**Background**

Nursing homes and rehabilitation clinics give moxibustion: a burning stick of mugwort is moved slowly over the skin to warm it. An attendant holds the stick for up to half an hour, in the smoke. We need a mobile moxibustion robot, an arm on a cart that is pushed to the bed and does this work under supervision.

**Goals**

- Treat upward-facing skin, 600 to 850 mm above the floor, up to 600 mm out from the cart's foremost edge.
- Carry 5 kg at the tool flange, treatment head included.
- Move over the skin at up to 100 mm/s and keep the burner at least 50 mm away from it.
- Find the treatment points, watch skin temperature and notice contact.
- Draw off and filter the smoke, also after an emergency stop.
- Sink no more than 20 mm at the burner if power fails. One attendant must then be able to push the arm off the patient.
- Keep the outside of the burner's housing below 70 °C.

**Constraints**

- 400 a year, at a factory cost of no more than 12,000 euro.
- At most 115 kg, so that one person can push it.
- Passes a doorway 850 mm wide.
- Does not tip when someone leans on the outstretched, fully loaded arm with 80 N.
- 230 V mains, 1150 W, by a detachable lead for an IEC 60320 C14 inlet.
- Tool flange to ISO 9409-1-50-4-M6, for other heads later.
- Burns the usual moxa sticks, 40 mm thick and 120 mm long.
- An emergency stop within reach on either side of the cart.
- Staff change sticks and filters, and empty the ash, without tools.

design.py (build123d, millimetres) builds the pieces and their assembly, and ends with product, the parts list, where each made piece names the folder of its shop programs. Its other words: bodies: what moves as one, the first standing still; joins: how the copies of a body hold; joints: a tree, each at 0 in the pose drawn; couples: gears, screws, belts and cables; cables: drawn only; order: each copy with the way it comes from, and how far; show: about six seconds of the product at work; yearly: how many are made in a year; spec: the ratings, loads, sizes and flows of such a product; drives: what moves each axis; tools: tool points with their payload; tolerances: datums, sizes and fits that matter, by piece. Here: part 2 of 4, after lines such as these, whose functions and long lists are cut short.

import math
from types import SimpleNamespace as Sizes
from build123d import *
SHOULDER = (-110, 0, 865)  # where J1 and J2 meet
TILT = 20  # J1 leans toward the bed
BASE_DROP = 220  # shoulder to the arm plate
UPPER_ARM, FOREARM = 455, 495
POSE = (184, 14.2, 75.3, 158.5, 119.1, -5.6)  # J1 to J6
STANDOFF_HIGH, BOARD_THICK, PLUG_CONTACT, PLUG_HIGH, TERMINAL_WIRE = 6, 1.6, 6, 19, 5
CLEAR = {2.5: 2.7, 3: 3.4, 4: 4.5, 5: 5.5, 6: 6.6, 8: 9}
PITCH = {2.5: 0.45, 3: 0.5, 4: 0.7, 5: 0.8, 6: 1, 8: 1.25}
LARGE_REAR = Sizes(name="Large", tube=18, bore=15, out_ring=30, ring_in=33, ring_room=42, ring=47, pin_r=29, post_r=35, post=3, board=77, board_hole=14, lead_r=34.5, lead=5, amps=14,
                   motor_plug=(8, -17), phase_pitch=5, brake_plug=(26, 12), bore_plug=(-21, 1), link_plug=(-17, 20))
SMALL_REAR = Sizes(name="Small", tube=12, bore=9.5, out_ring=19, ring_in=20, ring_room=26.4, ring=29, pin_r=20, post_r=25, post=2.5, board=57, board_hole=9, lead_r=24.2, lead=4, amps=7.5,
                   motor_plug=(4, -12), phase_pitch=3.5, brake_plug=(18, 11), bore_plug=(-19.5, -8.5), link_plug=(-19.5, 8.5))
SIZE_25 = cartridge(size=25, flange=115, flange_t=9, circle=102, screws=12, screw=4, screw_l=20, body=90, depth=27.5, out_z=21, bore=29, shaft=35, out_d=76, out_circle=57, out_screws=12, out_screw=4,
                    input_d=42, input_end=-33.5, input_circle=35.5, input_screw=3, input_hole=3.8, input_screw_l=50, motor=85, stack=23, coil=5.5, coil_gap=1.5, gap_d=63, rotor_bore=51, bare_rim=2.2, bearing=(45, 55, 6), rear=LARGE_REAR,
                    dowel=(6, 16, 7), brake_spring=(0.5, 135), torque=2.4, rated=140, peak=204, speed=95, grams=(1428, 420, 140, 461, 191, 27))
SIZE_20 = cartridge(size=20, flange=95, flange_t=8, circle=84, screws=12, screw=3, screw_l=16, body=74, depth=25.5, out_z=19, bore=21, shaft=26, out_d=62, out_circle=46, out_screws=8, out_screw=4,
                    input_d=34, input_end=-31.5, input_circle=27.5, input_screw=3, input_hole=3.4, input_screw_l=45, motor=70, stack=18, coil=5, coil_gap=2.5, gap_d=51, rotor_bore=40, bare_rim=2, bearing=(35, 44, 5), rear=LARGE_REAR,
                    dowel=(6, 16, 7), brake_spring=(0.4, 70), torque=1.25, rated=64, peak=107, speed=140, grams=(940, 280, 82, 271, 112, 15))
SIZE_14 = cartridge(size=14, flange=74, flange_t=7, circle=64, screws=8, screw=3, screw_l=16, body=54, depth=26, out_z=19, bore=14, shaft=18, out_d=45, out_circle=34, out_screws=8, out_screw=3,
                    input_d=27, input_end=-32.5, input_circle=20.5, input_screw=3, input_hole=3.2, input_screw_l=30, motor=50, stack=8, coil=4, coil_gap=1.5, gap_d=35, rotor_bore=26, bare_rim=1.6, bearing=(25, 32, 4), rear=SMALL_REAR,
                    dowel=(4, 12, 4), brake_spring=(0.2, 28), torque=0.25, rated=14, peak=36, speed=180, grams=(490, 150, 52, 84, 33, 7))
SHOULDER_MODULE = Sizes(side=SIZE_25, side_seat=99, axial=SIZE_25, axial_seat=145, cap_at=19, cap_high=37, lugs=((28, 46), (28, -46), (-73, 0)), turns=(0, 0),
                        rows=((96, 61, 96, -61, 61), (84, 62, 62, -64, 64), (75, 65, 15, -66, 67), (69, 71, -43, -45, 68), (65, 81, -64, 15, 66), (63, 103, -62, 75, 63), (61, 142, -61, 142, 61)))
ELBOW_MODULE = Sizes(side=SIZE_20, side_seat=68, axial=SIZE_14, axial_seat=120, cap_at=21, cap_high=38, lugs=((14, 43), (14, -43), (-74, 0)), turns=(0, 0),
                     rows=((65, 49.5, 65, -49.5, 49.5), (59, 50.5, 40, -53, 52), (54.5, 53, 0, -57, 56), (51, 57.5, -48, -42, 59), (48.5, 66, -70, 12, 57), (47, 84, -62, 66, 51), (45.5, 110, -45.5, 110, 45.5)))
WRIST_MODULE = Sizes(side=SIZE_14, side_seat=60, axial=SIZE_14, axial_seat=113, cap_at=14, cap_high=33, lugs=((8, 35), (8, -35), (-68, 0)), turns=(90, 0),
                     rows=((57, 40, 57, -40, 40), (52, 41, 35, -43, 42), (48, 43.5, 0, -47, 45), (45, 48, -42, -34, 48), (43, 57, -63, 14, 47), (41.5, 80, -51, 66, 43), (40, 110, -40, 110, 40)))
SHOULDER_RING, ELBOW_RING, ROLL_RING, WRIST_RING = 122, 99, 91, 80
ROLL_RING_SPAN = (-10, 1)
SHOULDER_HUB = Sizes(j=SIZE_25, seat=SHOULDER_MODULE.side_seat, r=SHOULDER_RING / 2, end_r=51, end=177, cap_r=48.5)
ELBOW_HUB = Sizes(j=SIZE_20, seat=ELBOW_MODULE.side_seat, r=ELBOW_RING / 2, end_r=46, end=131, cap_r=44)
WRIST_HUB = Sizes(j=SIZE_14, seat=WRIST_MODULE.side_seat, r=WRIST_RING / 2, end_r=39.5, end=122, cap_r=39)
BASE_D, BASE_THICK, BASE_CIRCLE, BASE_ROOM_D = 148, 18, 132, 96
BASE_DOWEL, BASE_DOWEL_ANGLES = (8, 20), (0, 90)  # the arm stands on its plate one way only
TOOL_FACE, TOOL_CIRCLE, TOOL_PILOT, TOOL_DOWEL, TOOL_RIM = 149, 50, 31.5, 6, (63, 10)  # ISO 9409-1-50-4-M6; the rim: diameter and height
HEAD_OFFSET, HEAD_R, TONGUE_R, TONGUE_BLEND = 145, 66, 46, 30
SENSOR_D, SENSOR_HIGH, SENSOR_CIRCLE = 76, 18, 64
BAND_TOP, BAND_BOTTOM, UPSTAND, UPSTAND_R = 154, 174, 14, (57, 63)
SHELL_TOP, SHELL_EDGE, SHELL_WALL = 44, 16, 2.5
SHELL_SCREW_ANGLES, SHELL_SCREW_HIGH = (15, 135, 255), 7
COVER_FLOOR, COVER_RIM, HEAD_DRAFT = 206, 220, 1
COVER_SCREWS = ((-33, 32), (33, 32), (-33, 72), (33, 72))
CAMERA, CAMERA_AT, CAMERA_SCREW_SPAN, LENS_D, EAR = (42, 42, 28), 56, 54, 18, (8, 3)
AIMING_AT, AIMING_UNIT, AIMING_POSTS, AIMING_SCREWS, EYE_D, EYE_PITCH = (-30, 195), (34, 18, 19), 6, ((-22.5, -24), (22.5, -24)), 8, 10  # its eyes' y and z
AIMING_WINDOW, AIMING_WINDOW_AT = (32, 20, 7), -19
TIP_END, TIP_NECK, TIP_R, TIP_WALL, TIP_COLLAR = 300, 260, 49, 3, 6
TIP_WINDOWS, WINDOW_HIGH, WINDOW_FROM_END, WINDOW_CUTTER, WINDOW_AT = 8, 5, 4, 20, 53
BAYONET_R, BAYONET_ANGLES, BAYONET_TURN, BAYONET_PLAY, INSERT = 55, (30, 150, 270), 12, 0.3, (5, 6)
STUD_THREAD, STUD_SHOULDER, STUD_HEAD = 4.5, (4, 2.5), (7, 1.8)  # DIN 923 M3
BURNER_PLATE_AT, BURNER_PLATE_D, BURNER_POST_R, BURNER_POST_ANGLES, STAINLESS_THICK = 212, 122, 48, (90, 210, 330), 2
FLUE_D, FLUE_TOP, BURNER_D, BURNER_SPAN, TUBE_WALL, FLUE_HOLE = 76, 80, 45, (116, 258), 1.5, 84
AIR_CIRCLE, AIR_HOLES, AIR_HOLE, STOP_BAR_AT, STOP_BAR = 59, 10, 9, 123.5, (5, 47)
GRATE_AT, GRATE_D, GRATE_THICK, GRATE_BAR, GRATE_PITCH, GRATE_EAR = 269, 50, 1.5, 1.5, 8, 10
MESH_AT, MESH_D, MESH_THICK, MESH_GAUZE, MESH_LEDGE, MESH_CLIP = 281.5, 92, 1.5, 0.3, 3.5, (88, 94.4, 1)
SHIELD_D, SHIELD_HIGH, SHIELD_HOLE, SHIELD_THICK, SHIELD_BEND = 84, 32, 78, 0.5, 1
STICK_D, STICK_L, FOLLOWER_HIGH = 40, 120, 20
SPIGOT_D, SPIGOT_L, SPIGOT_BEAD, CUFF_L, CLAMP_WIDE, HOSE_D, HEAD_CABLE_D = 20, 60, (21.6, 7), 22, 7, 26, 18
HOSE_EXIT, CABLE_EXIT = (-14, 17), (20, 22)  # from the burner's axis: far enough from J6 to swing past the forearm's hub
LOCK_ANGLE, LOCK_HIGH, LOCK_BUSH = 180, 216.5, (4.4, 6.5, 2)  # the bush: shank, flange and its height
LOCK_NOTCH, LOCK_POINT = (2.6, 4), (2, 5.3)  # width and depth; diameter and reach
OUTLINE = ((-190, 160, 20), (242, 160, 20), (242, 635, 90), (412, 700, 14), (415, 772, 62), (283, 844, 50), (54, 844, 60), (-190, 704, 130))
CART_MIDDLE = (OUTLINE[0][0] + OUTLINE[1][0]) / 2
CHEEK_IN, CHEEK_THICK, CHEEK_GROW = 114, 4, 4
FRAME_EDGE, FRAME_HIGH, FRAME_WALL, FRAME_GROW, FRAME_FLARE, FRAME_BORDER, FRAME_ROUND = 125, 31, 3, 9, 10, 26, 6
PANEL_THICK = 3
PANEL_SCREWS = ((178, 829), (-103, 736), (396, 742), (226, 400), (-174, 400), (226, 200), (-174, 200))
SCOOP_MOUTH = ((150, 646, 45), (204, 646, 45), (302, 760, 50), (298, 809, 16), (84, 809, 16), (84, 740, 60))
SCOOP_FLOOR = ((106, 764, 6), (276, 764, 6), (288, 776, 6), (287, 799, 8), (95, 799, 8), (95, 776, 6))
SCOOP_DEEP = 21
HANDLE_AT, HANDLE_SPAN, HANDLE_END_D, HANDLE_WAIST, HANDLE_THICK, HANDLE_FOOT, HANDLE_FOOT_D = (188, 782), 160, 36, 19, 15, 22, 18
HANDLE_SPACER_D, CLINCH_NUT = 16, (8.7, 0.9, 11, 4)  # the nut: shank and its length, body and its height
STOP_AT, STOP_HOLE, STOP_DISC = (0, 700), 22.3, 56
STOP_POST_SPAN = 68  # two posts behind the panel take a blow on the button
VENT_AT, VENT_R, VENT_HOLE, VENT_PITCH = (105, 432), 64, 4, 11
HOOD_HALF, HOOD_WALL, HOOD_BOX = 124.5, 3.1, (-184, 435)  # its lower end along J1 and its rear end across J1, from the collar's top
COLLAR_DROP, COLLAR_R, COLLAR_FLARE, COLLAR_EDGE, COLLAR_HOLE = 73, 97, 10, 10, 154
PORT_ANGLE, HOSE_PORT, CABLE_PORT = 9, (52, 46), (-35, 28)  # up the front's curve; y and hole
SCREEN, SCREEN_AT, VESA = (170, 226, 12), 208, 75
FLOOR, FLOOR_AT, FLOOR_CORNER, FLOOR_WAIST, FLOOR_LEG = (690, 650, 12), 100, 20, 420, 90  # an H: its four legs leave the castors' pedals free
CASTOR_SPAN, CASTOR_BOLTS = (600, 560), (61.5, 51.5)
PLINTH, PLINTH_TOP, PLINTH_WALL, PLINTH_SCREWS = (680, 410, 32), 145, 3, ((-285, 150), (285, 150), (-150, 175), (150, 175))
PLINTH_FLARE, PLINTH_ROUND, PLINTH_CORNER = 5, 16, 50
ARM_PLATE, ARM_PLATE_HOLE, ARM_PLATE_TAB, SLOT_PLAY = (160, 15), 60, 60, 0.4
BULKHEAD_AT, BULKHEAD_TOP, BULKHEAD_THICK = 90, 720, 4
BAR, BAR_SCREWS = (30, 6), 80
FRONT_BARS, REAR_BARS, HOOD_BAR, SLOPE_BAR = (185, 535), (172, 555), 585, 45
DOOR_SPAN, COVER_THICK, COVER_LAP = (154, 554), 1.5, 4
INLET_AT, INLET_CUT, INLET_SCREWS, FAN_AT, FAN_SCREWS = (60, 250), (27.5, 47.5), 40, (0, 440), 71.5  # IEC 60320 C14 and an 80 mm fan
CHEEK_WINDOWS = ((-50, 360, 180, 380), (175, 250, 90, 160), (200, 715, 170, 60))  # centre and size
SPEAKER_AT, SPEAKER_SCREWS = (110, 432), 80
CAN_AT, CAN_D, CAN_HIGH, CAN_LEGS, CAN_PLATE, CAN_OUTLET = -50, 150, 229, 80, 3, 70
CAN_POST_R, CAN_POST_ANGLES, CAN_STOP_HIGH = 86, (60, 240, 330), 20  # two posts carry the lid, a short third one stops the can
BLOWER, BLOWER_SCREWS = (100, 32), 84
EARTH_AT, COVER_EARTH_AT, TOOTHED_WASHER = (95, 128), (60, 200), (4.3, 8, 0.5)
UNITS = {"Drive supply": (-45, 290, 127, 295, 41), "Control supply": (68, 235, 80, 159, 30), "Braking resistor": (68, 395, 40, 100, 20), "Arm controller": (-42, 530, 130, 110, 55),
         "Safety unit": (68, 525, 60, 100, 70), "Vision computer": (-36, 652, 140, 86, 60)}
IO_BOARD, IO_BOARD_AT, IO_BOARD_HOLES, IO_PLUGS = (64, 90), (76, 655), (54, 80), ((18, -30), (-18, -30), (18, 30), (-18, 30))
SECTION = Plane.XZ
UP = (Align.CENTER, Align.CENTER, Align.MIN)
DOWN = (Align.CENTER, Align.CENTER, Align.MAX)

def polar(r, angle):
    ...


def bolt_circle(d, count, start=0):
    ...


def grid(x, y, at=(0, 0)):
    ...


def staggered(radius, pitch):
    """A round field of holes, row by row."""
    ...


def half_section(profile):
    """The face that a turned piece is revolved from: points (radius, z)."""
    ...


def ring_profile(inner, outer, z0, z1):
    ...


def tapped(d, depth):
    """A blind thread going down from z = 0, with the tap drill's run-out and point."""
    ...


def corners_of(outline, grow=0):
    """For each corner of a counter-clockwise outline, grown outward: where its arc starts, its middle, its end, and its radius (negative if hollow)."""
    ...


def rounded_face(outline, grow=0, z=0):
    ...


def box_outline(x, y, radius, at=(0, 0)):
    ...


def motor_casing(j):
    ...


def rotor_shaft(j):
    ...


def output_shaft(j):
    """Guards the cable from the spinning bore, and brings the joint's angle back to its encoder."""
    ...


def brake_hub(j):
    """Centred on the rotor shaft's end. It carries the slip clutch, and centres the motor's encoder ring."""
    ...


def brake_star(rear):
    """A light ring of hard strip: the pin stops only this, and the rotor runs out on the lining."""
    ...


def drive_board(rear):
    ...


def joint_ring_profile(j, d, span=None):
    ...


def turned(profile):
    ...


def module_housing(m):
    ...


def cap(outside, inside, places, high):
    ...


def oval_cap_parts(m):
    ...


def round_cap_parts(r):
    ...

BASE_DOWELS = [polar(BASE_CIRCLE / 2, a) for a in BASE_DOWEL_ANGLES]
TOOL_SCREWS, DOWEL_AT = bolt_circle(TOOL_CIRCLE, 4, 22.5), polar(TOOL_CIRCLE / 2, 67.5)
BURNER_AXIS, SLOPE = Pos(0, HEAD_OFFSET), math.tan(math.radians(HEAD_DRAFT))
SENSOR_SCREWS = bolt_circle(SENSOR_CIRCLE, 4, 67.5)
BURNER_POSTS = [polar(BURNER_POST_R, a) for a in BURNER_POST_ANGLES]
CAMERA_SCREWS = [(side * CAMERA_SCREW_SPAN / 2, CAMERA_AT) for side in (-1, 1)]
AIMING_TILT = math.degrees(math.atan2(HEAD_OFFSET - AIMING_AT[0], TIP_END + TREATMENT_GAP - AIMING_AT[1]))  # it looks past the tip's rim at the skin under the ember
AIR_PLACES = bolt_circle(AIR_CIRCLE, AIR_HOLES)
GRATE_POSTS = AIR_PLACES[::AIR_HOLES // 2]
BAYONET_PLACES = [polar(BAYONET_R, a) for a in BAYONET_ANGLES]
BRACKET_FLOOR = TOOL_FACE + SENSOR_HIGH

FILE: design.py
BRACKET_THREADS = (([(x, y + HEAD_OFFSET) for x, y in BURNER_POSTS], 4), (AIMING_SCREWS, 3))
BRACKET_CABLE_HOLES = (((0, 0), 14), ((0, 94), 10))


def head_outline(less=0, z=0):
    """The keyhole of bracket and lower cover."""
    big, small, blend = HEAD_R - less, TONGUE_R - less, TONGUE_BLEND + less
    centre = Vector(small + blend, HEAD_OFFSET - math.sqrt((big + blend) ** 2 - (small + blend) ** 2), z)
    axis = Vector(0, HEAD_OFFSET, z)
    toward = (axis - centre).normalized()
    right = [Vector(small, 0, z), Vector(small, centre.Y, z), centre + (toward + Vector(-1, 0, 0)).normalized() * blend, centre + toward * blend]
    left = [Vector(-p.X, p.Y, z) for p in right]
    return Face(Wire([Edge.make_line(*right[:2]), Edge.make_three_point_arc(*right[1:]), Edge.make_three_point_arc(right[3], axis + Vector(0, big), left[3]), Edge.make_three_point_arc(*left[:0:-1]),
                      Edge.make_line(left[1], left[0]), Edge.make_three_point_arc(left[0], (0, -small, z), right[0])]))


def radial(angle, r, z):
    """On the burner's axis, with +z pointing outward."""
    return BURNER_AXIS * Rot(0, 0, angle) * Pos(r, 0, z) * Rot(0, 90, 0)


def make_head_bracket():
    with BuildPart() as bracket:
        extrude(head_outline(z=BAND_TOP), BAND_BOTTOM - BAND_TOP, dir=(0, 0, 1))
        with Locations((0, HEAD_OFFSET, BAND_TOP)):  # the shell is screwed to this upstand
            Cylinder(UPSTAND_R[1], UPSTAND, align=DOWN)
        with Locations((0, HEAD_OFFSET, BRACKET_FLOOR - 3)):
            Cylinder(UPSTAND_R[0], 40, align=DOWN, mode=Mode.SUBTRACT)
            Cylinder(FLUE_HOLE / 2, 40, mode=Mode.SUBTRACT)
        with Locations((0, 0, BRACKET_FLOOR)):
            Cylinder(SENSOR_D / 2 + 2, 40, align=DOWN, mode=Mode.SUBTRACT)
        for spot, d in (*BRACKET_CABLE_HOLES, *((p, CLEAR[4]) for p in SENSOR_SCREWS)):
            with Locations(spot):
                Hole(d / 2)
        for spots, d in BRACKET_THREADS:
            with Locations(*spots):
                Hole(d / 2)
        with Locations(*[(*p, BAND_BOTTOM) for p in (*COVER_SCREWS, *CAMERA_SCREWS)]):
            add(tapped(3, 7), mode=Mode.SUBTRACT)
        with Locations(*[radial(a, UPSTAND_R[0] - 1, BAND_TOP - SHELL_SCREW_HIGH) for a in SHELL_SCREW_ANGLES]):
            Cylinder(1.5, 8, align=UP, mode=Mode.SUBTRACT)
    return bracket.part


SHELL_HOLES = ((HOSE_EXIT, HOSE_D + 2), (CABLE_EXIT, HEAD_CABLE_D + 6))


def head_shell_body(wall=0):
    high = BAND_TOP - SHELL_TOP - wall
    with BuildPart() as body:
        Cone(HEAD_R - wall, HEAD_R - wall - high * SLOPE, high, align=UP)
        fillet(body.edges().sort_by(Axis.Z)[-1], SHELL_EDGE - wall)
    return body.part


def shell_screw_holes():
    """The shell stands on its rim, so its y is the head's -y."""
    return [Rot(0, 0, -a) * Pos(HEAD_R, 0, SHELL_SCREW_HIGH) * Rot(0, 90, 0) for a in SHELL_SCREW_ANGLES]


def make_head_shell():
    with BuildPart() as shell:
        add(head_shell_body())
        add(head_shell_body(SHELL_WALL), mode=Mode.SUBTRACT)
        for (x, y), d in SHELL_HOLES:
            with Locations((x, -y, BAND_TOP - SHELL_TOP)):
                Cylinder(d / 2, 10, mode=Mode.SUBTRACT)
        with Locations(*shell_screw_holes()):
            Cylinder(CLEAR[3] / 2, 10, mode=Mode.SUBTRACT)
    return shell.part


def cover_windows():
    """For the camera, and at the tongue's end for the aiming unit."""
    with BuildPart() as windows:
        with BuildSketch(Plane.XY.offset(COVER_FLOOR - BAND_BOTTOM)):
            with Locations((0, CAMERA_AT)):
                Circle(LENS_D / 2 + 1)
            with Locations((0, AIMING_WINDOW_AT)):
                RectangleRounded(*AIMING_WINDOW)
        extrude(amount=4, both=True)
    return windows.solids()


def lower_cover_body(wall=0):
    """z = 0 is the bracket's underside."""
    floor, rim = COVER_FLOOR - BAND_BOTTOM - wall, COVER_RIM - BAND_BOTTOM
    with BuildPart() as body:
        extrude(head_outline(wall), floor, taper=HEAD_DRAFT)
        with Locations((0, HEAD_OFFSET, floor)):
            Cone(HEAD_R - wall - floor * SLOPE, HEAD_R - wall - rim * SLOPE, rim - floor, align=UP, rotation=(0, 0, -90))
    return body.part


def lower_cover_parts():
    return lower_cover_body(), lower_cover_body(SHELL_WALL), COVER_SCREWS, COVER_FLOOR - BAND_BOTTOM + 1


LOCK_R = HEAD_R - (LOCK_HIGH - LOCK_BUSH[1] / 2 - BAND_BOTTOM) * SLOPE
LOCK_PLACE = radial(LOCK_ANGLE, LOCK_R, LOCK_HIGH)


def make_lower_cover():
    with BuildPart() as cover:
        add(cap(*lower_cover_parts()))
        add(cover_windows(), mode=Mode.SUBTRACT)
        with Locations(Pos(0, 0, -BAND_BOTTOM) * LOCK_PLACE):
            Cylinder(LOCK_BUSH[0] / 2, 10, mode=Mode.SUBTRACT)
    return cover.part


TIP_TOP, TIP_COLLAR_R = COVER_RIM - TIP_COLLAR, HEAD_R - SHELL_WALL - 1.3
TIP_HANGS = STUD_SHOULDER[1] - STAINLESS_THICK  # on its three studs, so far under the burner plate


def tip_outside():
    return [(0, COVER_RIM), (HEAD_R, COVER_RIM), (HEAD_R - 0.3, COVER_RIM + 7), (HEAD_R - 3, COVER_RIM + 15), (TIP_R + 4.5, TIP_NECK - 10), (TIP_R + 1.3, TIP_NECK - 3), (TIP_R + 0.6, TIP_NECK + 5), (TIP_R, TIP_END), (0, TIP_END)]


def tip_inside():
    r, ledge = TIP_R - TIP_WALL, MESH_AT + MESH_THICK
    return [(0, TIP_TOP), (TIP_COLLAR_R - 3.2, TIP_TOP), (TIP_COLLAR_R - 3.5, COVER_RIM + 13), (r + 4.5, TIP_NECK - 11.5), (r + 1.3, TIP_NECK - 4), (r + 0.6, TIP_NECK + 5), (r + 0.4, ledge), (r - MESH_LEDGE, ledge), (r - MESH_LEDGE - 0.3, ledge + 2.5), (0, ledge + 2.5)]


def tip_mouth():
    r = TIP_R - TIP_WALL
    return [(0, MESH_AT + MESH_THICK + 2.5), (r - 0.4, MESH_AT + MESH_THICK + 2.5), (r, TIP_END), (0, TIP_END)]


def tip_room():
    """The inside above the ash mesh, less the three bosses for the bayonet's studs, and a notch for the lock in each of the tip's three positions."""
    with BuildPart() as room:
        revolve(half_section(tip_inside()), Axis.Z)
        with Locations(*[(*p, TIP_TOP) for p in BAYONET_PLACES]):
            Cone(INSERT[0] / 2 + 3.1, INSERT[0] / 2 + 3.8, 41, align=UP, mode=Mode.SUBTRACT)
            Cylinder((INSERT[0] + 0.1) / 2, INSERT[1] + 1.5, align=UP)
        with BuildSketch(Plane.XY.offset(TIP_TOP)), PolarLocations(TIP_COLLAR_R - 2, len(BAYONET_ANGLES), LOCK_ANGLE):
            Rectangle(6, LOCK_NOTCH[0])
        extrude(amount=LOCK_NOTCH[1], taper=HEAD_DRAFT)
    return room.part


def tip_collar():
    return [(0, TIP_TOP), (TIP_COLLAR_R - 0.15, TIP_TOP), (TIP_COLLAR_R, COVER_RIM), (0, COVER_RIM)]


WINDOW_Z = TIP_END - WINDOW_FROM_END - WINDOW_HIGH
GROOVE_D, GROOVE_WIDE, GROOVE_AT = MESH_CLIP[1] + 0.2, MESH_CLIP[2] + 0.2, MESH_AT - SHIELD_THICK


def make_tip():
    with BuildPart() as tip:
        revolve(half_section(tip_outside()), Axis.Z)
        revolve(half_section(tip_collar()), Axis.Z)
        add(tip_room(), mode=Mode.SUBTRACT)
        revolve(half_section(tip_mouth()), Axis.Z, mode=Mode.SUBTRACT)
        with Locations(*[(*p, WINDOW_Z) for p in bolt_circle(2 * WINDOW_AT, TIP_WINDOWS)]):  # air gets in here even if the mouth is covered
            Cylinder(WINDOW_CUTTER / 2, WINDOW_HIGH, align=UP, mode=Mode.SUBTRACT)
        revolve(half_section(ring_profile(MESH_D, GROOVE_D, GROOVE_AT - GROOVE_WIDE, GROOVE_AT)), Axis.Z, mode=Mode.SUBTRACT)  # for the ash mesh's clip
    return tip.part


def disc(d, thick, holes):
    with BuildPart() as plate:
        with BuildSketch():
            Circle(d / 2)
            for spots, hole in holes:
                with Locations(*spots):
                    Circle(hole / 2, mode=Mode.SUBTRACT)
        extrude(amount=thick)
    return plate.part


def tube(d, length):
    with BuildPart() as piece:
        Cylinder(d / 2, length, align=UP)
        Hole(d / 2 - TUBE_WALL)
    return piece.part


def burner_plate_blank():
    """The tip's studs go through the keyholes' wide ends, and a turn hangs it there. The little air that the blower draws in by them keeps the lenses clear of smoke."""
    with BuildPart() as plate:
        add(disc(BURNER_PLATE_D, STAINLESS_THICK, (([(0, 0)], BURNER_D + 0.2), ([p for p in AIR_PLACES if p not in GRATE_POSTS], AIR_HOLE), (BURNER_POSTS, CLEAR[4]))))
        with BuildSketch():
            for angle in BAYONET_ANGLES:
                SlotArc(Edge.make_circle(BAYONET_R, start_angle=angle, end_angle=angle + BAYONET_TURN), STUD_SHOULDER[0] + BAYONET_PLAY)
                with Locations(polar(BAYONET_R, angle + BAYONET_TURN)):
                    Circle(STUD_HEAD[0] / 2 + BAYONET_PLAY)
        extrude(amount=STAINLESS_THICK, mode=Mode.SUBTRACT)
    return plate.part


def make_burner_plate():
    return with_holes(burner_plate_blank(), ((GRATE_POSTS, 3),))


STOP_BAR_PLACE = Location((0, 0, STOP_BAR_AT - BURNER_SPAN[0]), (0, 90, 0))


def make_burner_tube():
    with BuildPart() as burner:
        add(tube(BURNER_D, BURNER_SPAN[1] - BURNER_SPAN[0]))
        with Locations(STOP_BAR_PLACE):
            Hole(STOP_BAR[0] / 2 + 0.05)
    return burner.part


def make_stop_bar():  # mouth up, the follower lies on it, and a new stick stands 8 out of the tube to be lit
    with BuildPart() as bar:
        Cylinder(STOP_BAR[0] / 2, STOP_BAR[1])
    return bar.part


def make_flue():  # also keeps the burner's heat off the shell
    return tube(FLUE_D, BURNER_PLATE_AT - FLUE_TOP)


def make_flue_lid():  # it lies face down, so its y is the head's -y
    return disc(FLUE_D, STAINLESS_THICK, (([(HOSE_EXIT[0], -HOSE_EXIT[1])], SPIGOT_D + 0.2),))


def spigot_profile():
    r, bore, bead, neck = SPIGOT_D / 2, SPIGOT_D / 2 - TUBE_WALL, SPIGOT_BEAD[0] / 2, SPIGOT_L - SPIGOT_BEAD[1]
    return [(bore, 0), (r - 0.3, 0), (r, 0.3), (r, neck), (bead, neck + 1), (bead, neck + 3), (r - 0.5, SPIGOT_L), (bore, SPIGOT_L)]


def make_hose_spigot():  # the hose is clamped behind its bead
    return turned(spigot_profile())


def make_hose_clamp():  # drawn closed
    with BuildPart() as clamp:
        with BuildSketch():
            Circle(HOSE_D / 2 + 0.4)
            with Locations((-HOSE_D / 2, 0)):
                RectangleRounded(7, 6, 1)
            Circle(HOSE_D / 2 - 0.3, mode=Mode.SUBTRACT)
        extrude(amount=CLAMP_WIDE)
    return clamp.part


def make_grate():
    """The ember stands on it, so stick and follower stay in the burner when the tip is off. It turns out from under its two thumb screws."""
    with BuildPart() as grate:
        with BuildSketch() as outline:
            Circle(GRATE_D / 2)
            SlotOverall(AIR_CIRCLE + GRATE_EAR, GRATE_EAR)
            with PolarLocations(AIR_CIRCLE / 2, 2), Locations((0, GRATE_EAR / 2)):
                SlotCenterToCenter(GRATE_EAR, CLEAR[3], 90, mode=Mode.SUBTRACT)
        with BuildSketch() as gaps:
            Circle(BURNER_D / 2 - TUBE_WALL)
            with GridLocations(GRATE_PITCH, 1, 5, 1):
                Rectangle(GRATE_BAR, BURNER_D, mode=Mode.SUBTRACT)
            fillet(gaps.vertices(), 0.5)
        extrude(outline.sketch, GRATE_THICK)
        extrude(gaps.sketch, GRATE_THICK, mode=Mode.SUBTRACT)
    return grate.part


def make_ash_mesh():
    """Woven gauze in a crimped rim: it keeps ash and sparks in the tip, with or without the draught. Grate and gauze pass 15 W of the ember's glow, about 1 kW/m2 on the skin."""
    rim, weave = MESH_D / 2 - MESH_LEDGE, (MESH_THICK - MESH_GAUZE) / 2  # the weave is drawn as a sheet
    return turned([(0, weave), (rim, weave), (rim, 0), (MESH_D / 2, 0), (MESH_D / 2, MESH_THICK), (rim, MESH_THICK), (rim, weave + MESH_GAUZE), (0, weave + MESH_GAUZE)])


def make_heat_shield():
    """It stands round the ember and keeps the glow off the tip's wall; the draught cools it, and the ash mesh's clip holds its flange."""
    r, t, high = SHIELD_D / 2, SHIELD_THICK, SHIELD_HIGH
    with BuildPart() as shield:
        with BuildSketch(Plane.XZ) as section:
            Polygon((SHIELD_HOLE / 2, 0), (r, 0), (r, high - t), (MESH_D / 2, high - t), (MESH_D / 2, high), (r - t, high), (r - t, t), (SHIELD_HOLE / 2, t), align=None)
            for corner, radius in (((r, 0), SHIELD_BEND + t), ((r - t, t), SHIELD_BEND), ((r, high - t), SHIELD_BEND), ((r - t, high), SHIELD_BEND + t)):
                fillet(section.vertices().sort_by_distance(corner)[0], radius)
        revolve(axis=Axis.Z)
    return shield.part


def make_bayonet_stud():
    (shoulder, long), (head, high) = STUD_SHOULDER, STUD_HEAD
    with BuildPart() as stud:
        revolve(half_section([(0, -STUD_THREAD), (1.5, -STUD_THREAD), (1.5, 0), (shoulder / 2, 0), (shoulder / 2, long), (head / 2, long), (head / 2, long + high), (0, long + high)]), Axis.Z)
        with Locations((0, 0, long + high)):
            Box(head, 0.8, high / 2, align=DOWN, mode=Mode.SUBTRACT)
    return stud.part


def follower_profile():
    r = STICK_D / 2
    return [(4, 0), (r - 1, 0), (r, 1), (r, FOLLOWER_HIGH - 1), (r - 1, FOLLOWER_HIGH), (4, FOLLOWER_HIGH)]


def make_follower():  # its weight feeds the stick as it burns
    return turned(follower_profile())


def make_force_sensor():
    with BuildPart() as sensor:
        revolve(half_section([(6, -3), (TOOL_PILOT / 2 - 0.5, -3), (TOOL_PILOT / 2 - 0.02, -2.5), (TOOL_PILOT / 2 - 0.02, 0), (SENSOR_D / 2, 0), (SENSOR_D / 2, SENSOR_HIGH), (6, SENSOR_HIGH)]), Axis.Z)
        with Locations(*[(*p, SENSOR_HIGH) for p in TOOL_SCREWS]):
            CounterBoreHole(CLEAR[6] / 2, 5.5, SENSOR_HIGH - 8, SENSOR_HIGH)
        with Locations(*[(*p, SENSOR_HIGH) for p in SENSOR_SCREWS]):
            Cylinder(2, 9, align=DOWN, mode=Mode.SUBTRACT)
        with Locations(DOWEL_AT):
            Cylinder(TOOL_DOWEL / 2 + 0.02, 6, align=UP, mode=Mode.SUBTRACT)
    return sensor.part


def make_camera():
    with BuildPart() as camera:
        Box(*CAMERA, align=UP)
        fillet(camera.edges().filter_by(Axis.Z), 4)
        Box(CAMERA_SCREW_SPAN + EAR[0], *EAR, align=UP)
        with GridLocations(CAMERA_SCREW_SPAN, 1, 2, 1):
            Hole(CLEAR[3] / 2)
        with Locations((0, 0, CAMERA[2])):
            Cylinder(LENS_D / 2, 2.5, align=UP)
    return camera.part


def make_aiming_unit():
    """z = 0 is the lower end of its posts. Laser, thermometer and distance sensor look out of its slanted face."""
    face = Location((0, AIMING_AT[0], AIMING_AT[1] - BAND_BOTTOM - AIMING_POSTS), (-AIMING_TILT, 0, 0))
    with BuildPart() as unit:
        with Locations((0, AIMING_AT[0] + 1)):
            Box(*AIMING_UNIT, align=UP)
        with Locations(face):
            Box(60, 60, 30, align=UP, mode=Mode.SUBTRACT)
            with GridLocations(EYE_PITCH, 1, 3, 1):
                Cylinder(EYE_D / 2, 1.5, align=UP)
        with Locations((0, AIMING_SCREWS[1][1])):
            Box(2 * AIMING_SCREWS[1][0] + EAR[0], *EAR, align=UP)
        with Locations(*AIMING_SCREWS):
            Hole(CLEAR[3] / 2)
    return unit.part


def make_lock_bush():
    shank, flange, high = LOCK_BUSH
    return turned([(1.5, -SHELL_WALL), (shank / 2 + 0.02, -SHELL_WALL), (shank / 2 + 0.02, 0), (flange / 2, 0), (flange / 2, high), (1.5, high)])


def make_tip_lock():
    """A thumb screw: its shoulder is tightened on the bush, and its point stands in a notch of the tip's collar, so that the bayonet can't turn back."""
    (point_d, reach), seat = LOCK_POINT, LOCK_BUSH[2]
    return turned([(0, -reach), (point_d / 2, -reach), (point_d / 2, -SHELL_WALL), (1.5, -SHELL_WALL), (1.5, seat), (3, seat), (3, seat + 3), (5.5, seat + 3), (5.5, seat + 6), (0, seat + 6)])


# ======== Cart
BASE = Pos(*SHOULDER) * Rot(0, -TILT, 0)  # +z along J1
COLLAR, ARM_SEAT = BASE * Pos(0, 0, -COLLAR_DROP), BASE * Pos(0, 0, -BASE_DROP - ARM_PLATE[1])
FLOOR_TOP = FLOOR_AT + FLOOR[2]
FRONT, REAR, TOP = OUTLINE[0][0] - CHEEK_GROW, OUTLINE[1][0] + CHEEK_GROW, OUTLINE[5][1] + CHEEK_GROW
CHEEK_OUT = CHEEK_IN + CHEEK_THICK
PANEL_BACK = FRAME_EDGE + FRAME_HIGH
CASTORS = grid(*CASTOR_SPAN)
CASTOR_HOLES = [p for c in CASTORS for p in grid(*CASTOR_BOLTS, c)]
PLINTH_POSTS = [(side * x, side * y) for side in (1, -1) for x, y in PLINTH_SCREWS]
CAN_POSTS = [polar(CAN_POST_R, a) for a in CAN_POST_ANGLES]
CAN_FEET = [(x + CAN_AT - CART_MIDDLE, y) for x, y in CAN_POSTS]
HANDLE_SCREWS = [(HANDLE_AT[0] + side * HANDLE_SPAN / 2, HANDLE_AT[1]) for side in (-1, 1)]
SPEAKER_PLACES = [(SPEAKER_AT[0], SPEAKER_AT[1] + side * SPEAKER_SCREWS / 2) for side in (-1, 1)]
CHEEK_OUTLINE = ((OUTLINE[0][0], FLOOR_TOP + CHEEK_GROW, 1), (OUTLINE[1][0], FLOOR_TOP + CHEEK_GROW, 1), *OUTLINE[2:])


def facing(origin, way):
    """A place on the cart whose +z looks along way, with x across the cart."""
    return Plane(origin, x_dir=(0, 1, 0), z_dir=way).location


def side_place(side, y):
    """Sketch x and y are the cart's x and z on the near side (-1); the far side (1) is its mirror image."""
    return Plane((0, side * y, 0), x_dir=(-side, 0, 0), z_dir=(0, side, 0)).location


def floor_plate_blank():
    with BuildPart() as plate:
        with BuildSketch() as outline:
            Rectangle(FLOOR[0], FLOOR_WAIST)
            with GridLocations(FLOOR[0] - FLOOR_LEG, 1, 2, 1):
                Rectangle(FLOOR_LEG, FLOOR[1])
            fillet(outline.vertices(), FLOOR_CORNER)
        extrude(amount=FLOOR[2])
        with Locations((CAN_AT - CART_MIDDLE, 0)):  # the blower's clean air leaves here
            Hole(50)
    return plate.part


FLOOR_THREADS = ((CASTOR_HOLES, 8), (PLINTH_POSTS, 4), (CAN_FEET, 5))


def with_holes(blank, rows):
    with BuildPart() as plate:
        add(blank)
        for spots, d in rows:
            with Locations(*spots):
                Hole(d / 2)
    return plate.part


def make_floor_plate():
    return with_holes(floor_plate_blank(), FLOOR_THREADS)


def cheek_blank():
    with BuildPart() as cheek:
        extrude(rounded_face(CHEEK_OUTLINE, CHEEK_GROW), CHEEK_THICK)
        for x, z, wide, high in CHEEK_WINDOWS:
            extrude(rounded_face(box_outline(wide, high, 20, (x, z))), CHEEK_THICK, mode=Mode.SUBTRACT)
        with Locations((STOP_AT[0], STOP_AT[1] + 2)):
            Hole(25)
        middle = (ARM_SEAT * Pos(0, 0, ARM_PLATE[1] / 2)).position
        with Locations(Location((middle.X, middle.Z), TILT)):  # the arm plate's tab
            Box(ARM_PLATE_TAB + SLOT_PLAY, ARM_PLATE[1] + SLOT_PLAY, CHEEK_THICK, align=UP, mode=Mode.SUBTRACT)
    return cheek.part


STOP_POSTS = [(STOP_AT[0] + side * STOP_POST_SPAN / 2, STOP_AT[1]) for side in (-1, 1)]
CHEEK_THREADS, CHEEK_HOLES = (((*PANEL_SCREWS, *SPEAKER_PLACES, *STOP_POSTS), 4),), ((HANDLE_SCREWS, CLINCH_NUT[0]),)


def make_cheek():
    return with_holes(cheek_blank(), CHEEK_THREADS + CHEEK_HOLES)


def unit_screws(name):
    y, z, wide, high, deep = UNITS[name]
    return [(y, z + side * (high / 2 + 6)) for side in (-1, 1)]


BULKHEAD_THREADS = (([p for name in UNITS for p in unit_screws(name)] + [EARTH_AT], 4), (grid(*IO_BOARD_HOLES, IO_BOARD_AT), 3))
BULKHEAD_WAYS, WAY_HOLE = ((101, 440), (33, 400)), 16


def bulkhead_blank():
    with BuildPart() as sheet:
        with Locations((0, (FLOOR_TOP + BULKHEAD_TOP) / 2)):
            Box(2 * CHEEK_IN, BULKHEAD_TOP - FLOOR_TOP, BULKHEAD_THICK, align=UP)
        with Locations(*BULKHEAD_WAYS):  # cable ways
            Hole(WAY_HOLE / 2)
    return sheet.part


def make_bulkhead():  # keeps the electrics from the smoke side
    return with_holes(bulkhead_blank(), BULKHEAD_THREADS)


def arm_plate_blank():
    with BuildPart() as plate:
        Box(ARM_PLATE[0], 2 * CHEEK_IN, ARM_PLATE[1], align=UP)
        Box(ARM_PLATE_TAB, 2 * CHEEK_OUT, ARM_PLATE[1], align=UP)
        Hole(ARM_PLATE_HOLE / 2)
    return plate.part


ARM_PLATE_HOLES, ARM_PLATE_DOWELS = ((bolt_circle(BASE_CIRCLE, 4, 45), CLEAR[8]),), (([(x, -y) for x, y in BASE_DOWELS], BASE_DOWEL[0]),)  # the pedestal stands face down


def make_arm_plate():
    return with_holes(arm_plate_blank(), ARM_PLATE_HOLES + ARM_PLATE_DOWELS)


BAR_PLACES = [(side * BAR_SCREWS, 0) for side in (-1, 1)]


def make_cross_bar():
    with BuildPart() as bar:
        Box(2 * CHEEK_IN, *BAR, align=DOWN)
        with Locations(*BAR_PLACES):
            Hole(2)
    return bar.part


def slope_bar_place():
    """On the slope behind the screen."""
    arcs = corners_of(OUTLINE, CHEEK_GROW)
    way = (arcs[4][2] - arcs[5][0]).normalized()
    spot = arcs[5][0] + way * SLOPE_BAR
    return facing((spot.X, 0, spot.Y), (-way.Y, 0, way.X))


HOOD_BARS = [facing((FRONT, 0, HOOD_BAR), (-1, 0, 0)), slope_bar_place()]
DOOR_BARS, BACK_BARS = [facing((FRONT, 0, z), (-1, 0, 0)) for z in FRONT_BARS], [facing((REAR, 0, z), (1, 0, 0)) for z in REAR_BARS]

def tray(outline, grow, high, flare, edge, wall, below):
    """The body of a formed cover, upside down; with a wall, the room inside it; below: how far it runs on past the rim."""
    with BuildPart() as body:
        extrude(rounded_face(outline, grow - wall + below * math.tan(math.radians(flare)), -below), high - wall + below, taper=flare)
        fillet(body.edges().group_by(Axis.Z)[-1], edge - wall)
    return body.part


def side_frame_body(wall=0, below=0):
    return tray(OUTLINE, FRAME_GROW, FRAME_HIGH, FRAME_FLARE, FRAME_ROUND, wall, below)


def make_near_side_frame():
    with BuildPart() as frame:
        add(side_frame_body())
        add(side_frame_body(FRAME_WALL), mode=Mode.SUBTRACT)
        extrude(rounded_face(OUTLINE, -FRAME_BORDER), FRAME_HIGH, mode=Mode.SUBTRACT)
        with Locations(*PANEL_SCREWS):
            Hole(CLEAR[4] / 2)
    return frame.part


def mirrored(piece):
    with BuildPart() as other:
        add(piece)
        mirror(about=Plane.YZ, mode=Mode.REPLACE)
    return other.part


def make_far_side_frame():
    return mirrored(make_near_side_frame())


def scoop(outer):
    """The hollow for the fingers behind the handle, or the bulge that it makes on the panel's back."""
    grow, top = (PANEL_THICK / 2, 0) if outer else (0, PANEL_THICK)
    with BuildPart() as body:
        loft([rounded_face(SCOOP_MOUTH, grow, top), rounded_face(SCOOP_FLOOR, grow, top - SCOOP_DEEP)], ruled=True)
    return body.part


VENTS = [(x + VENT_AT[0], y + VENT_AT[1]) for x, y in staggered(VENT_R, VENT_PITCH)]
PANEL_HOLES = ((PANEL_SCREWS, CLEAR[4]), (HANDLE_SCREWS, HANDLE_SPACER_D + 0.6), (VENTS, VENT_HOLE), ([STOP_AT], STOP_HOLE))


def make_near_side_panel():
    with BuildPart() as panel:
        extrude(rounded_face(OUTLINE), PANEL_THICK)
        add(scoop(True))
        add(scoop(False), mode=Mode.SUBTRACT)
        for spots, d in PANEL_HOLES:
            with Locations(*spots):
                Hole(d / 2)
    return panel.part


def make_far_side_panel():
    return mirrored(make_near_side_panel())


def handle_outline(less, z):
    """A dog bone: two round ends and a waist of hollow arcs."""
    half, end, waist = HANDLE_SPAN / 2, HANDLE_END_D / 2, HANDLE_WAIST / 2
    hollow = (half ** 2 + waist ** 2 - end ** 2) / (2 * (end - waist))
    touch = Vector(half, 0) + (Vector(0, waist + hollow) - Vector(half, 0)).normalized() * (end - less)
    x, y = touch.X, touch.Y
    return Face(Wire([Edge.make_three_point_arc((s * x, -s * y, z), (s * (half + end - less), 0, z), (s * x, s * y, z)) for s in (1, -1)] + [Edge.make_three_point_arc((s * x, s * y, z), (0, s * (waist - less), z), (-s * x, s * y, z)) for s in (1, -1)]))


def handle_body():
    """z = 0 is the middle of the grip."""
    half = HANDLE_THICK / 2
    with BuildPart() as body:
        loft([handle_outline(less, z) for less, z in ((3, -half), (1, 2 - half), (0, 0), (1, half - 2), (3, half))], ruled=True)
        with Locations(*[(side * HANDLE_SPAN / 2, 0, -half) for side in (-1, 1)]):
            Cone(HANDLE_FOOT_D / 2, HANDLE_FOOT_D / 2 + 2, HANDLE_FOOT, align=DOWN)
        fillet([e for e in body.edges().filter_by(GeomType.CIRCLE) if e.is_closed and e.center().Z > -half - 1], 2.5)
    return body.part


HANDLE_WELL = (11, 20)


def make_handle():
    with BuildPart() as handle:
        add(handle_body())
        with Locations(*[(side * HANDLE_SPAN / 2, 0, HANDLE_THICK / 2) for side in (-1, 1)]):
            CounterBoreHole(CLEAR[6] / 2, HANDLE_WELL[0] / 2, HANDLE_WELL[1])
    return handle.part


def hood_body(wall=0, half=HOOD_HALF, ends=HOOD_BOX):
    """All that lies under the hood's skin; z = 0 is the top of the collar round J1."""
    flare, deep = math.tan(math.radians(COLLAR_FLARE)), 80
    with BuildPart() as collar:
        with Locations((0, 0, -wall)):
            Cone(COLLAR_R - wall + deep * flare, COLLAR_R - wall + wall * flare, deep - wall, align=DOWN)
        fillet(collar.edges().sort_by(Axis.Z)[-1], COLLAR_EDGE - wall)
    with BuildPart() as body:
        extrude(COLLAR.inverse() * side_place(-1, half) * rounded_face(OUTLINE, CHEEK_GROW + HOOD_WALL - wall), 2 * half, dir=(0, 1, 0))
        add(collar.part)
        with Locations((ends[1], 0, ends[0])):
            Box(900, 400, 400, align=(Align.MAX, Align.CENTER, Align.MIN), mode=Mode.INTERSECT)
    return body.part


SCREEN_PLACE = Pos(SCREEN_AT, 0, TOP + HOOD_WALL)
SCREEN_SCREWS = grid(VESA, VESA)
SCREEN_CABLE = ((-10, 0), 16)
FRONT_CURVE = Vector(OUTLINE[-1][0] + OUTLINE[-1][2], 0, corners_of(OUTLINE)[-1][2].Y)  # its centre
PORT_WAY = Vector(-1, 0, 0).rotate(Axis.Y, PORT_ANGLE)
PORTS = [(facing(FRONT_CURVE + PORT_WAY * (OUTLINE[-1][2] + CHEEK_GROW + HOOD_WALL) + Vector(0, y), PORT_WAY), d) for y, d in (HOSE_PORT, CABLE_PORT)]


def hood_holes():
    """Place on the outer face and diameter, in the hood's own frame."""
    holes = [*((bar * Pos(*p, HOOD_WALL), CLEAR[4]) for bar in HOOD_BARS for p in BAR_PLACES), *((SCREEN_PLACE * Pos(*p), CLEAR[4]) for p in SCREEN_SCREWS), (SCREEN_PLACE * Pos(*SCREEN_CABLE[0]), SCREEN_CABLE[1]), *PORTS]
    return [(COLLAR.inverse() * place, d) for place, d in holes]


def make_hood():
    with BuildPart() as hood:
        add(hood_body())
        add(hood_body(HOOD_WALL, HOOD_HALF + 5), mode=Mode.SUBTRACT)
        Cylinder(COLLAR_HOLE / 2, 10, mode=Mode.SUBTRACT)
        for place, d in hood_holes():
            with Locations(place):
                Cylinder(d / 2, 14, mode=Mode.SUBTRACT)
    return hood.part


def make_front_door():  # the filters are changed through it
    with BuildPart() as door:
        extrude(rounded_face(box_outline(2 * HOOD_HALF, DOOR_SPAN[1] - DOOR_SPAN[0], 3, (0, sum(DOOR_SPAN) / 2))), COVER_THICK)
        with Locations(*[(y, z) for z in FRONT_BARS for y, _ in BAR_PLACES]):
            Hole(CLEAR[4] / 2)
    return door.part


def rear_cover_cutouts():
    """In the upright part: x across the cart, y up."""
    with BuildSketch() as cuts:
        with Locations(*[(y, z) for z in REAR_BARS for y, _ in BAR_PLACES], *grid(FAN_SCREWS, FAN_SCREWS, FAN_AT), COVER_EARTH_AT):
            Circle(CLEAR[4] / 2)
        with Locations(INLET_AT):
            RectangleRounded(*INLET_CUT, 2)
            with Locations((-INLET_SCREWS / 2, 0), (INLET_SCREWS / 2, 0)):
                Circle(CLEAR[3] / 2)
        for k in range(-3, 4):  # the fan blows out here
            with Locations((FAN_AT[0], FAN_AT[1] + 9 * k)):
                SlotOverall(2 * math.sqrt(37 ** 2 - (9 * k) ** 2), 5)
    return cuts.sketch


def make_rear_cover():  # follows the cheeks from the plinth round the overhang to the hood
    sides = []
    for grow in (CHEEK_GROW, CHEEK_GROW + COVER_THICK):
        arcs = corners_of(OUTLINE, grow)[2:6]
        start, end = Vector(OUTLINE[1][0] + grow, DOOR_SPAN[0]), arcs[2][2] + (arcs[3][0] - arcs[2][2]).normalized() * COVER_LAP
        straights = zip((start, arcs[0][2], arcs[1][2], arcs[2][2]), (arcs[0][0], arcs[1][0], arcs[2][0], end))
        sides.append((start, end, [*(Edge.make_line(a, b) for a, b in straights), *(Edge.make_three_point_arc(*arc[:3]) for arc in arcs[:3])]))
    (a, b, inner), (c, d, outer) = sides
    with BuildPart() as cover:
        extrude(side_place(-1, HOOD_HALF) * Face(Wire([*inner, *outer, Edge.make_line(a, c), Edge.make_line(b, d)])), 2 * HOOD_HALF, dir=(0, 1, 0))
        extrude(Plane.YZ.offset(REAR) * rear_cover_cutouts(), COVER_THICK, dir=(1, 0, 0), mode=Mode.SUBTRACT)
    return cover.part


PLINTH_NOTCH = box_outline(REAR - FRONT + 2 * COVER_THICK + 3, 2 * HOOD_HALF + 3, 4)


def plinth_body(wall=0, below=0):
    return tray(box_outline(*PLINTH[:2], PLINTH_CORNER), 0, PLINTH[2], PLINTH_FLARE, PLINTH_ROUND, wall, below)


def make_plinth_cover():  # one each side
    with BuildPart() as cover:
        add(plinth_body())
        add(plinth_body(PLINTH_WALL), mode=Mode.SUBTRACT)
        split(bisect_by=Plane((0, 0.5, 0), z_dir=(0, 1, 0)))
        extrude(rounded_face(PLINTH_NOTCH), PLINTH[2], mode=Mode.SUBTRACT)
        with Locations(*PLINTH_SCREWS):
            Hole(CLEAR[4] / 2)
    return cover.part


def can_plate(bore, posts=()):
    with BuildPart() as plate:
        with BuildSketch():
            Circle(CAN_D / 2 + 4)
            for spot in posts:
                with Locations(spot):
                    Circle(10)
                    Circle(CLEAR[5] / 2, mode=Mode.SUBTRACT)
            Circle(bore / 2, mode=Mode.SUBTRACT)
        extrude(amount=CAN_PLATE)
    return plate.part


BLOWER_PLACES = grid(BLOWER_SCREWS, BLOWER_SCREWS)[::2]


def make_blower_plate():
    return with_holes(can_plate(CAN_OUTLET, CAN_POSTS), ((BLOWER_PLACES, 3),))


def make_filter_floor():  # the can comes out whole, and spent cartridges are pushed up through this hole
    return can_plate(CAN_OUTLET)


def make_filter_lid():
    return can_plate(SPIGOT_D + 0.2, CAN_POSTS[:2])


def make_filter_can():
    return tube(CAN_D, CAN_HIGH)


def make_io_board():  # switches blower and fan, and watches the stop circuit
    with BuildPart() as board:
        Box(*IO_BOARD, BOARD_THICK, align=UP)
        with Locations(*grid(*IO_BOARD_HOLES)):
            Hole(1.6)
    return board.part


# ======== Bought for the cart
def boxed_unit(name):
    y, z, wide, high, deep = UNITS[name]
    with BuildPart() as unit:
        Box(wide, high, deep, align=UP)
        Box(wide - 10, high + 24, 2, align=UP)
        with Locations((0, high / 2 + 6), (0, -high / 2 - 6)):
            Hole(CLEAR[4] / 2)
        with Locations((0, high / 2 - 10, deep)):  # terminals
            Box(wide - 14, 12, 8, align=UP)
        with Locations((0, -12, deep)), GridLocations(8, 1, int(wide / 12), 1):  # ribs or vents
            Box(3, high - 46, 3, mode=Mode.SUBTRACT)
    return unit.part


def make_screen():
    with BuildPart() as screen:
        extrude(rounded_face(box_outline(*SCREEN[:2], 10)), SCREEN[2])
        extrude(rounded_face(box_outline(SCREEN[0] - 24, SCREEN[1] - 24, 2), z=SCREEN[2] - 0.4), 1, mode=Mode.SUBTRACT)
        with Locations(*SCREEN_SCREWS):  # VESA 75
            Cylinder(2, 8, align=UP, mode=Mode.SUBTRACT)
    return screen.part


def make_stop_button_body():
    with BuildPart() as body:
        revolve(half_section([(0, -16), (11, -16), (11, 0), (STOP_DISC / 2, 0), (STOP_DISC / 2, 2), (STOP_DISC / 2 - 6, 4), (17, 4), (17, 1), (6.1, 1), (6.1, -12), (0, -12)]), Axis.Z)
        with Locations((0, 0, -16)):  # two opening contacts
            Box(15, 15, 28, align=DOWN)
    return body.part


def make_stop_button_head():
    return turned([(0, -8), (6, -8), (6, 5), (16, 5), (16, 9), (12, 11.5), (0, 12.5)])


def make_blower():
    with BuildPart() as blower:
        extrude(rounded_face(box_outline(BLOWER[0], BLOWER[0], 8)), BLOWER[1])
        Cylinder(CAN_OUTLET / 2, BLOWER[1] - 4, align=UP, mode=Mode.SUBTRACT)
        Cylinder(16, BLOWER[1], align=UP)
        with Locations((-BLOWER[0] / 2, 15, 4)):  # outlet
            Box(70, 36, BLOWER[1] - 8, align=UP, mode=Mode.SUBTRACT)
        with Locations(*BLOWER_PLACES):
            Hole(CLEAR[3] / 2)
    return blower.part


def filter_stage(high):
    with BuildPart() as stage:
        Cylinder(CAN_D / 2 - TUBE_WALL - 0.3, high, align=UP)
        with Locations((0, 0, 0), (0, 0, high)):
            Cylinder(CAN_D / 2 - 8, 4, mode=Mode.SUBTRACT)
    return stage.part


def make_fan():
    with BuildPart() as fan:
        extrude(rounded_face(box_outline(80, 80, 4)), 25)
        Hole(38)
        Cylinder(17, 25, align=UP)
        with PolarLocations(0, 2):
            Box(78, 4, 3, align=UP)
        with Locations((0, 0, 14)), PolarLocations(26, 7), Locations(Rot(35, 0, 0)):
            Box(20, 17, 1)
        with Locations(*grid(FAN_SCREWS, FAN_SCREWS)):
            Cylinder(2, 25, align=UP, mode=Mode.SUBTRACT)
    return fan.part


def make_mains_inlet():
    with BuildPart() as inlet:
        Box(31, 51.5, 3, align=UP)
        Box(50, 12, 3, align=UP)
        extrude(rounded_face(box_outline(INLET_CUT[0] - 0.4, INLET_CUT[1] - 0.4, 2.2)), -28)
        with Locations((0, -13.5, 3)):
            Box(24, 16, 16, align=DOWN, mode=Mode.SUBTRACT)
            with Locations((-7, -2, -16), (7, -2, -16), (0, 2, -16)):
                Box(2, 4, 14, align=UP)
        with Locations((0, 14, 3)):  # the switch's rocker
            Box(19, 11, 3, align=UP)
        with Locations((-INLET_SCREWS / 2, 0), (INLET_SCREWS / 2, 0)):
            Hole(CLEAR[3] / 2)
    return inlet.part


def make_speaker():
    with BuildPart() as speaker:
        revolve(half_section([(0, 0), (33, 0), (33, 26), (30, 26), (8, 16), (0, 18)]), Axis.Z)
        Box(14, SPEAKER_SCREWS + 12, 2, align=UP)
        with Locations((0, SPEAKER_SCREWS / 2), (0, -SPEAKER_SCREWS / 2)):
            Hole(CLEAR[4] / 2)
    return speaker.part


def grommet(hole, bore, groove):
    r = hole / 2
    return turned([(bore / 2, 4), (r + 1, 4), (r + 4, 2), (r + 4, 0), (r, 0), (r, -groove), (r + 1.5, -groove), (r, -groove - 2.5), (bore / 2, -groove - 2.5)])


# Braked swivel castor: wheel, tread, plate, trail, hub, axle, fork sheet, race
WHEEL_D, TREAD, CASTOR_PLATE, TRAIL, WHEEL_HUB, AXLE_D, FORK_SHEET, RACE_D, RACE_HIGH = 75, 25, (77, 67, 2.5), 30, 32, 8, 2.5, 50, 9
AXLE = Location((-TRAIL, 0, WHEEL_D / 2 - FLOOR_AT), (90, 0, 0))
CROWN, PEDAL_AT = -CASTOR_PLATE[2] - RACE_HIGH, (-45, -20)


def make_castor_plate():
    with BuildPart() as plate:
        extrude(rounded_face(box_outline(*CASTOR_PLATE[:2], 6)), -CASTOR_PLATE[2])
        with Locations(*grid(*CASTOR_BOLTS)):
            Hole(4.1)
        revolve(half_section([(0, -1), (18, -1), (23, -6.8), (5, -6.8), (5, CROWN - FORK_SHEET - 0.2), (7.5, CROWN - FORK_SHEET - 0.2), (5, CROWN - 5), (0, CROWN - 5)]), Axis.Z)  # upper race and king pin
    return plate.part


def make_castor_fork():
    with BuildPart() as fork:
        with BuildSketch(SECTION):
            Polygon((RACE_D / 2 - 5, CROWN), (PEDAL_AT[0] - 6, CROWN), (-TRAIL - 11, AXLE.position.Z - 9), (-TRAIL + 9, AXLE.position.Z - 9), align=None)
        extrude(amount=WHEEL_HUB / 2 + FORK_SHEET, both=True)
        with Locations((0, 0, CROWN - FORK_SHEET), (-100 - RACE_D / 2, 0, 0)):
            Box(200, WHEEL_HUB, 100, align=DOWN, mode=Mode.SUBTRACT)
        with Locations((0, 0, CROWN)):
            Cone(RACE_D / 2, RACE_D / 2 - 2, RACE_HIGH / 2, align=UP)
            Cylinder(5.1, 2 * RACE_HIGH, mode=Mode.SUBTRACT)
        with Locations(AXLE):
            Cylinder(AXLE_D / 2, WHEEL_HUB + FORK_SHEET)
        with BuildSketch(SECTION):  # the brake's pedal
            Polygon((PEDAL_AT[0] + 4, PEDAL_AT[1] + 3), (PEDAL_AT[0] - 45, PEDAL_AT[1] - 5), (PEDAL_AT[0] - 45, PEDAL_AT[1] - 8), (PEDAL_AT[0] + 4, PEDAL_AT[1] - 1), align=None)
        extrude(amount=WHEEL_HUB / 2, both=True)
    return fork.part


def make_castor_wheel():
    r, half, hub = WHEEL_D / 2, TREAD / 2, WHEEL_HUB / 2 - 0.2
    side = [(AXLE_D / 2 + 0.1, hub), (9, hub), (9, 5), (25, 5), (28, half), (r - 3, half), (r, half - 3)]
    return turned(side + [(x, -z) for x, z in side[::-1]])


# ======== Fasteners
HEADS = {"ISO4762": {2.5: (4.5, 2.5, 2), 3: (5.5, 3, 2.5), 4: (7, 4, 3), 5: (8.5, 5, 4), 6: (10, 6, 5), 8: (13, 8, 6)}, "ISO7380": {2.5: (4.7, 1.3, 1.5), 3: (5.7, 1.65, 2), 4: (7.6, 2.2, 2.5), 8: (14, 4.4, 5)}}
FLATS = {2.5: 5, 3: 5.5, 4: 7, 5: 8, 22: 27}


def screw(standard, d, length):
    across, high, key = HEADS[standard][d]
    crown = [(across / 2, high * 0.9), (across * 0.45, high)] if standard == "ISO4762" else [(across / 2, high * 0.15), (across * 0.42, high * 0.55), (key * 0.62, high)]
    with BuildPart() as piece:
        revolve(half_section([(0, -length), (d * 0.39, -length), (d / 2, d * 0.12 - length), (d / 2, 0), (across / 2, 0), *crown, (0, high)]), Axis.Z)
        with BuildSketch(Plane.XY.offset(high)):
            RegularPolygon(key / 2, 6, major_radius=False)
        extrude(amount=-high * 0.55, mode=Mode.SUBTRACT)
    return piece.part


def hexagon(d, high, stud=0, deep=None):
    """A nut, or a standoff with its stud below z = 0."""
    with BuildPart() as piece:
        with BuildSketch():
            RegularPolygon(FLATS[d] / 2, 6, major_radius=False)
        extrude(amount=high)
        if stud:
            Cylinder(d / 2, stud, align=DOWN)
        with Locations((0, 0, high)):
            Cylinder(d / 2, deep or high, align=DOWN, mode=Mode.SUBTRACT)
    return piece.part


def dowel_pin(size):
    """ISO 2338: its chamfers lead it in."""
    r, long, lead = size[0] / 2, size[1], size[0] / 5
    return turned([(0, 0), (r - lead / 4, 0), (r, lead), (r, long - lead), (r - lead / 4, long), (0, long)])


def thumb_screw(d, length):
    """DIN 464: a collar under a knurled head."""
    high, head = 2 * d + 1.5, 0.75 * d + 0.25
    return turned([(0, -length), (d * 0.39, -length), (d / 2, d * 0.12 - length), (d / 2, 0), (d, 0), (d, high - head), (2 * d, high - head), (2 * d, high), (0, high)])


def make_clinch_nut():
    shank, long, body, high = CLINCH_NUT
    return turned([(3, -long), (shank / 2, -long), (shank / 2, 0), (body / 2, 0), (body / 2, high), (3, high)])


def plain_ring(bore, d, high):
    return turned(ring_profile(bore, d, 0, high))


# ======== The made pieces that come in several sizes
RINGS = {"Shoulder": (SIZE_25, SHOULDER_RING), "Elbow": (SIZE_20, ELBOW_RING), "Roll": (SIZE_14, ROLL_RING, ROLL_RING_SPAN), "Wrist": (SIZE_14, WRIST_RING)}


def make_motor_casing_25():
    return motor_casing(SIZE_25)


def make_rotor_shaft_25():
    return rotor_shaft(SIZE_25)


def make_output_shaft_25():
    return output_shaft(SIZE_25)


def make_brake_hub_25():
    return brake_hub(SIZE_25)


def make_motor_casing_20():
    return motor_casing(SIZE_20)


def make_rotor_shaft_20():
    return rotor_shaft(SIZE_20)


def make_output_shaft_20():
    return output_shaft(SIZE_20)


def make_brake_hub_20():
    return brake_hub(SIZE_20)


def make_motor_casing_14():
    return motor_casing(SIZE_14)


def make_rotor_shaft_14():
    return rotor_shaft(SIZE_14)


def make_output_shaft_14():
    return output_shaft(SIZE_14)


def make_brake_hub_14():
    return brake_hub(SIZE_14)


def make_large_brake_star():
    return brake_star(LARGE_REAR)


def make_small_brake_star():
    return brake_star(SMALL_REAR)


def make_large_drive_board():
    return drive_board(LARGE_REAR)


def make_small_drive_board():
    return drive_board(SMALL_REAR)


def make_shoulder_ring():
    return turned(joint_ring_profile(*RINGS["Shoulder"]))


def make_elbow_ring():
    return turned(joint_ring_profile(*RINGS["Elbow"]))


def make_roll_ring():
    return turned(joint_ring_profile(*RINGS["Roll"]))


def make_wrist_ring():
    return turned(joint_ring_profile(*RINGS["Wrist"]))


def make_shoulder_housing():
    return module_housing(SHOULDER_MODULE)


def make_shoulder_oval_cap():
    return cap(*oval_cap_parts(SHOULDER_MODULE))


def make_elbow_housing():
    return module_housing(ELBOW_MODULE)


def make_elbow_oval_cap():
    return cap(*oval_cap_parts(ELBOW_MODULE))


def make_wrist_housing():
    return module_housing(WRIST_MODULE)


def make_wrist_oval_cap():
    return cap(*oval_cap_parts(WRIST_MODULE))


def make_shoulder_round_cap():
    return cap(*round_cap_parts(SHOULDER_HUB.cap_r))


def make_elbow_round_cap():
    return cap(*round_cap_parts(ELBOW_HUB.cap_r))


def make_forearm_round_cap():
    return cap(*round_cap_parts(WRIST_HUB.cap_r))


# ======== Where everything stands, on which body, and how it is brought in
M1 = BASE * Rot(0, 0, POSE[0])
UPPER = M1 * Rot(POSE[1], 0, 0)
ELBOW = UPPER * Pos(0, 0, UPPER_ARM) * Rot(-POSE[2], 0, 0)
FORE = ELBOW * Rot(0, 0, POSE[3])
WRIST = FORE * Pos(0, 0, FOREARM) * Rot(POSE[4], 0, 0)
HEAD = WRIST * Rot(0, 0, POSE[5])
FLIP = Rot(180, 0, 0)
SHOULDER_FRAME, WORLD = M1 * FLIP, Location()
X, Y, Z, BACK = (1, 0, 0), (0, 1, 0), (0, 0, 1), (0, 0, -1)
PLACES, PIECES, BODIES, JOINS, JOINTS, COUPLES, DRIVES, CABLES, ORDER = {}, {}, {"cart": []}, [], [], [], [], [], []
BUS_CORE = 2.3
PAIR = (("red plastic", -1), ("black plastic", 1))  # two leads side by side
WHITE, PURPLE, GREY, BLACK = "#e6e8ea paint", "#6b3fa0", "#77797c", "#1c1d20"


def point(frame, *p):
    return [round(v, 4) for v in (frame * Pos(*p)).position]


def way(frame, *v):
    return [round(c, 7) for c in ((frame * Pos(*v)).position - frame.position).normalized()]


def made(name, material, finish):
    PIECES[name] = {"folder": name.lower().replace(" ", "_"), "material": material, "finish": finish}
    return name


def bought(name, sold_as, material, finish, grams, threads=(), **more):
    PIECES[name] = {"bought": sold_as, "material": material, "finish": finish, "grams": grams, **({"threads": list(threads)} if threads else {}), **more}
    return name


def thread(d, spot, z0, z1, male=False):
    return {"male": male, "d": d, "pitch": PITCH.get(d, 1.5), "from": [*spot, z0], "to": [*spot, z1]}
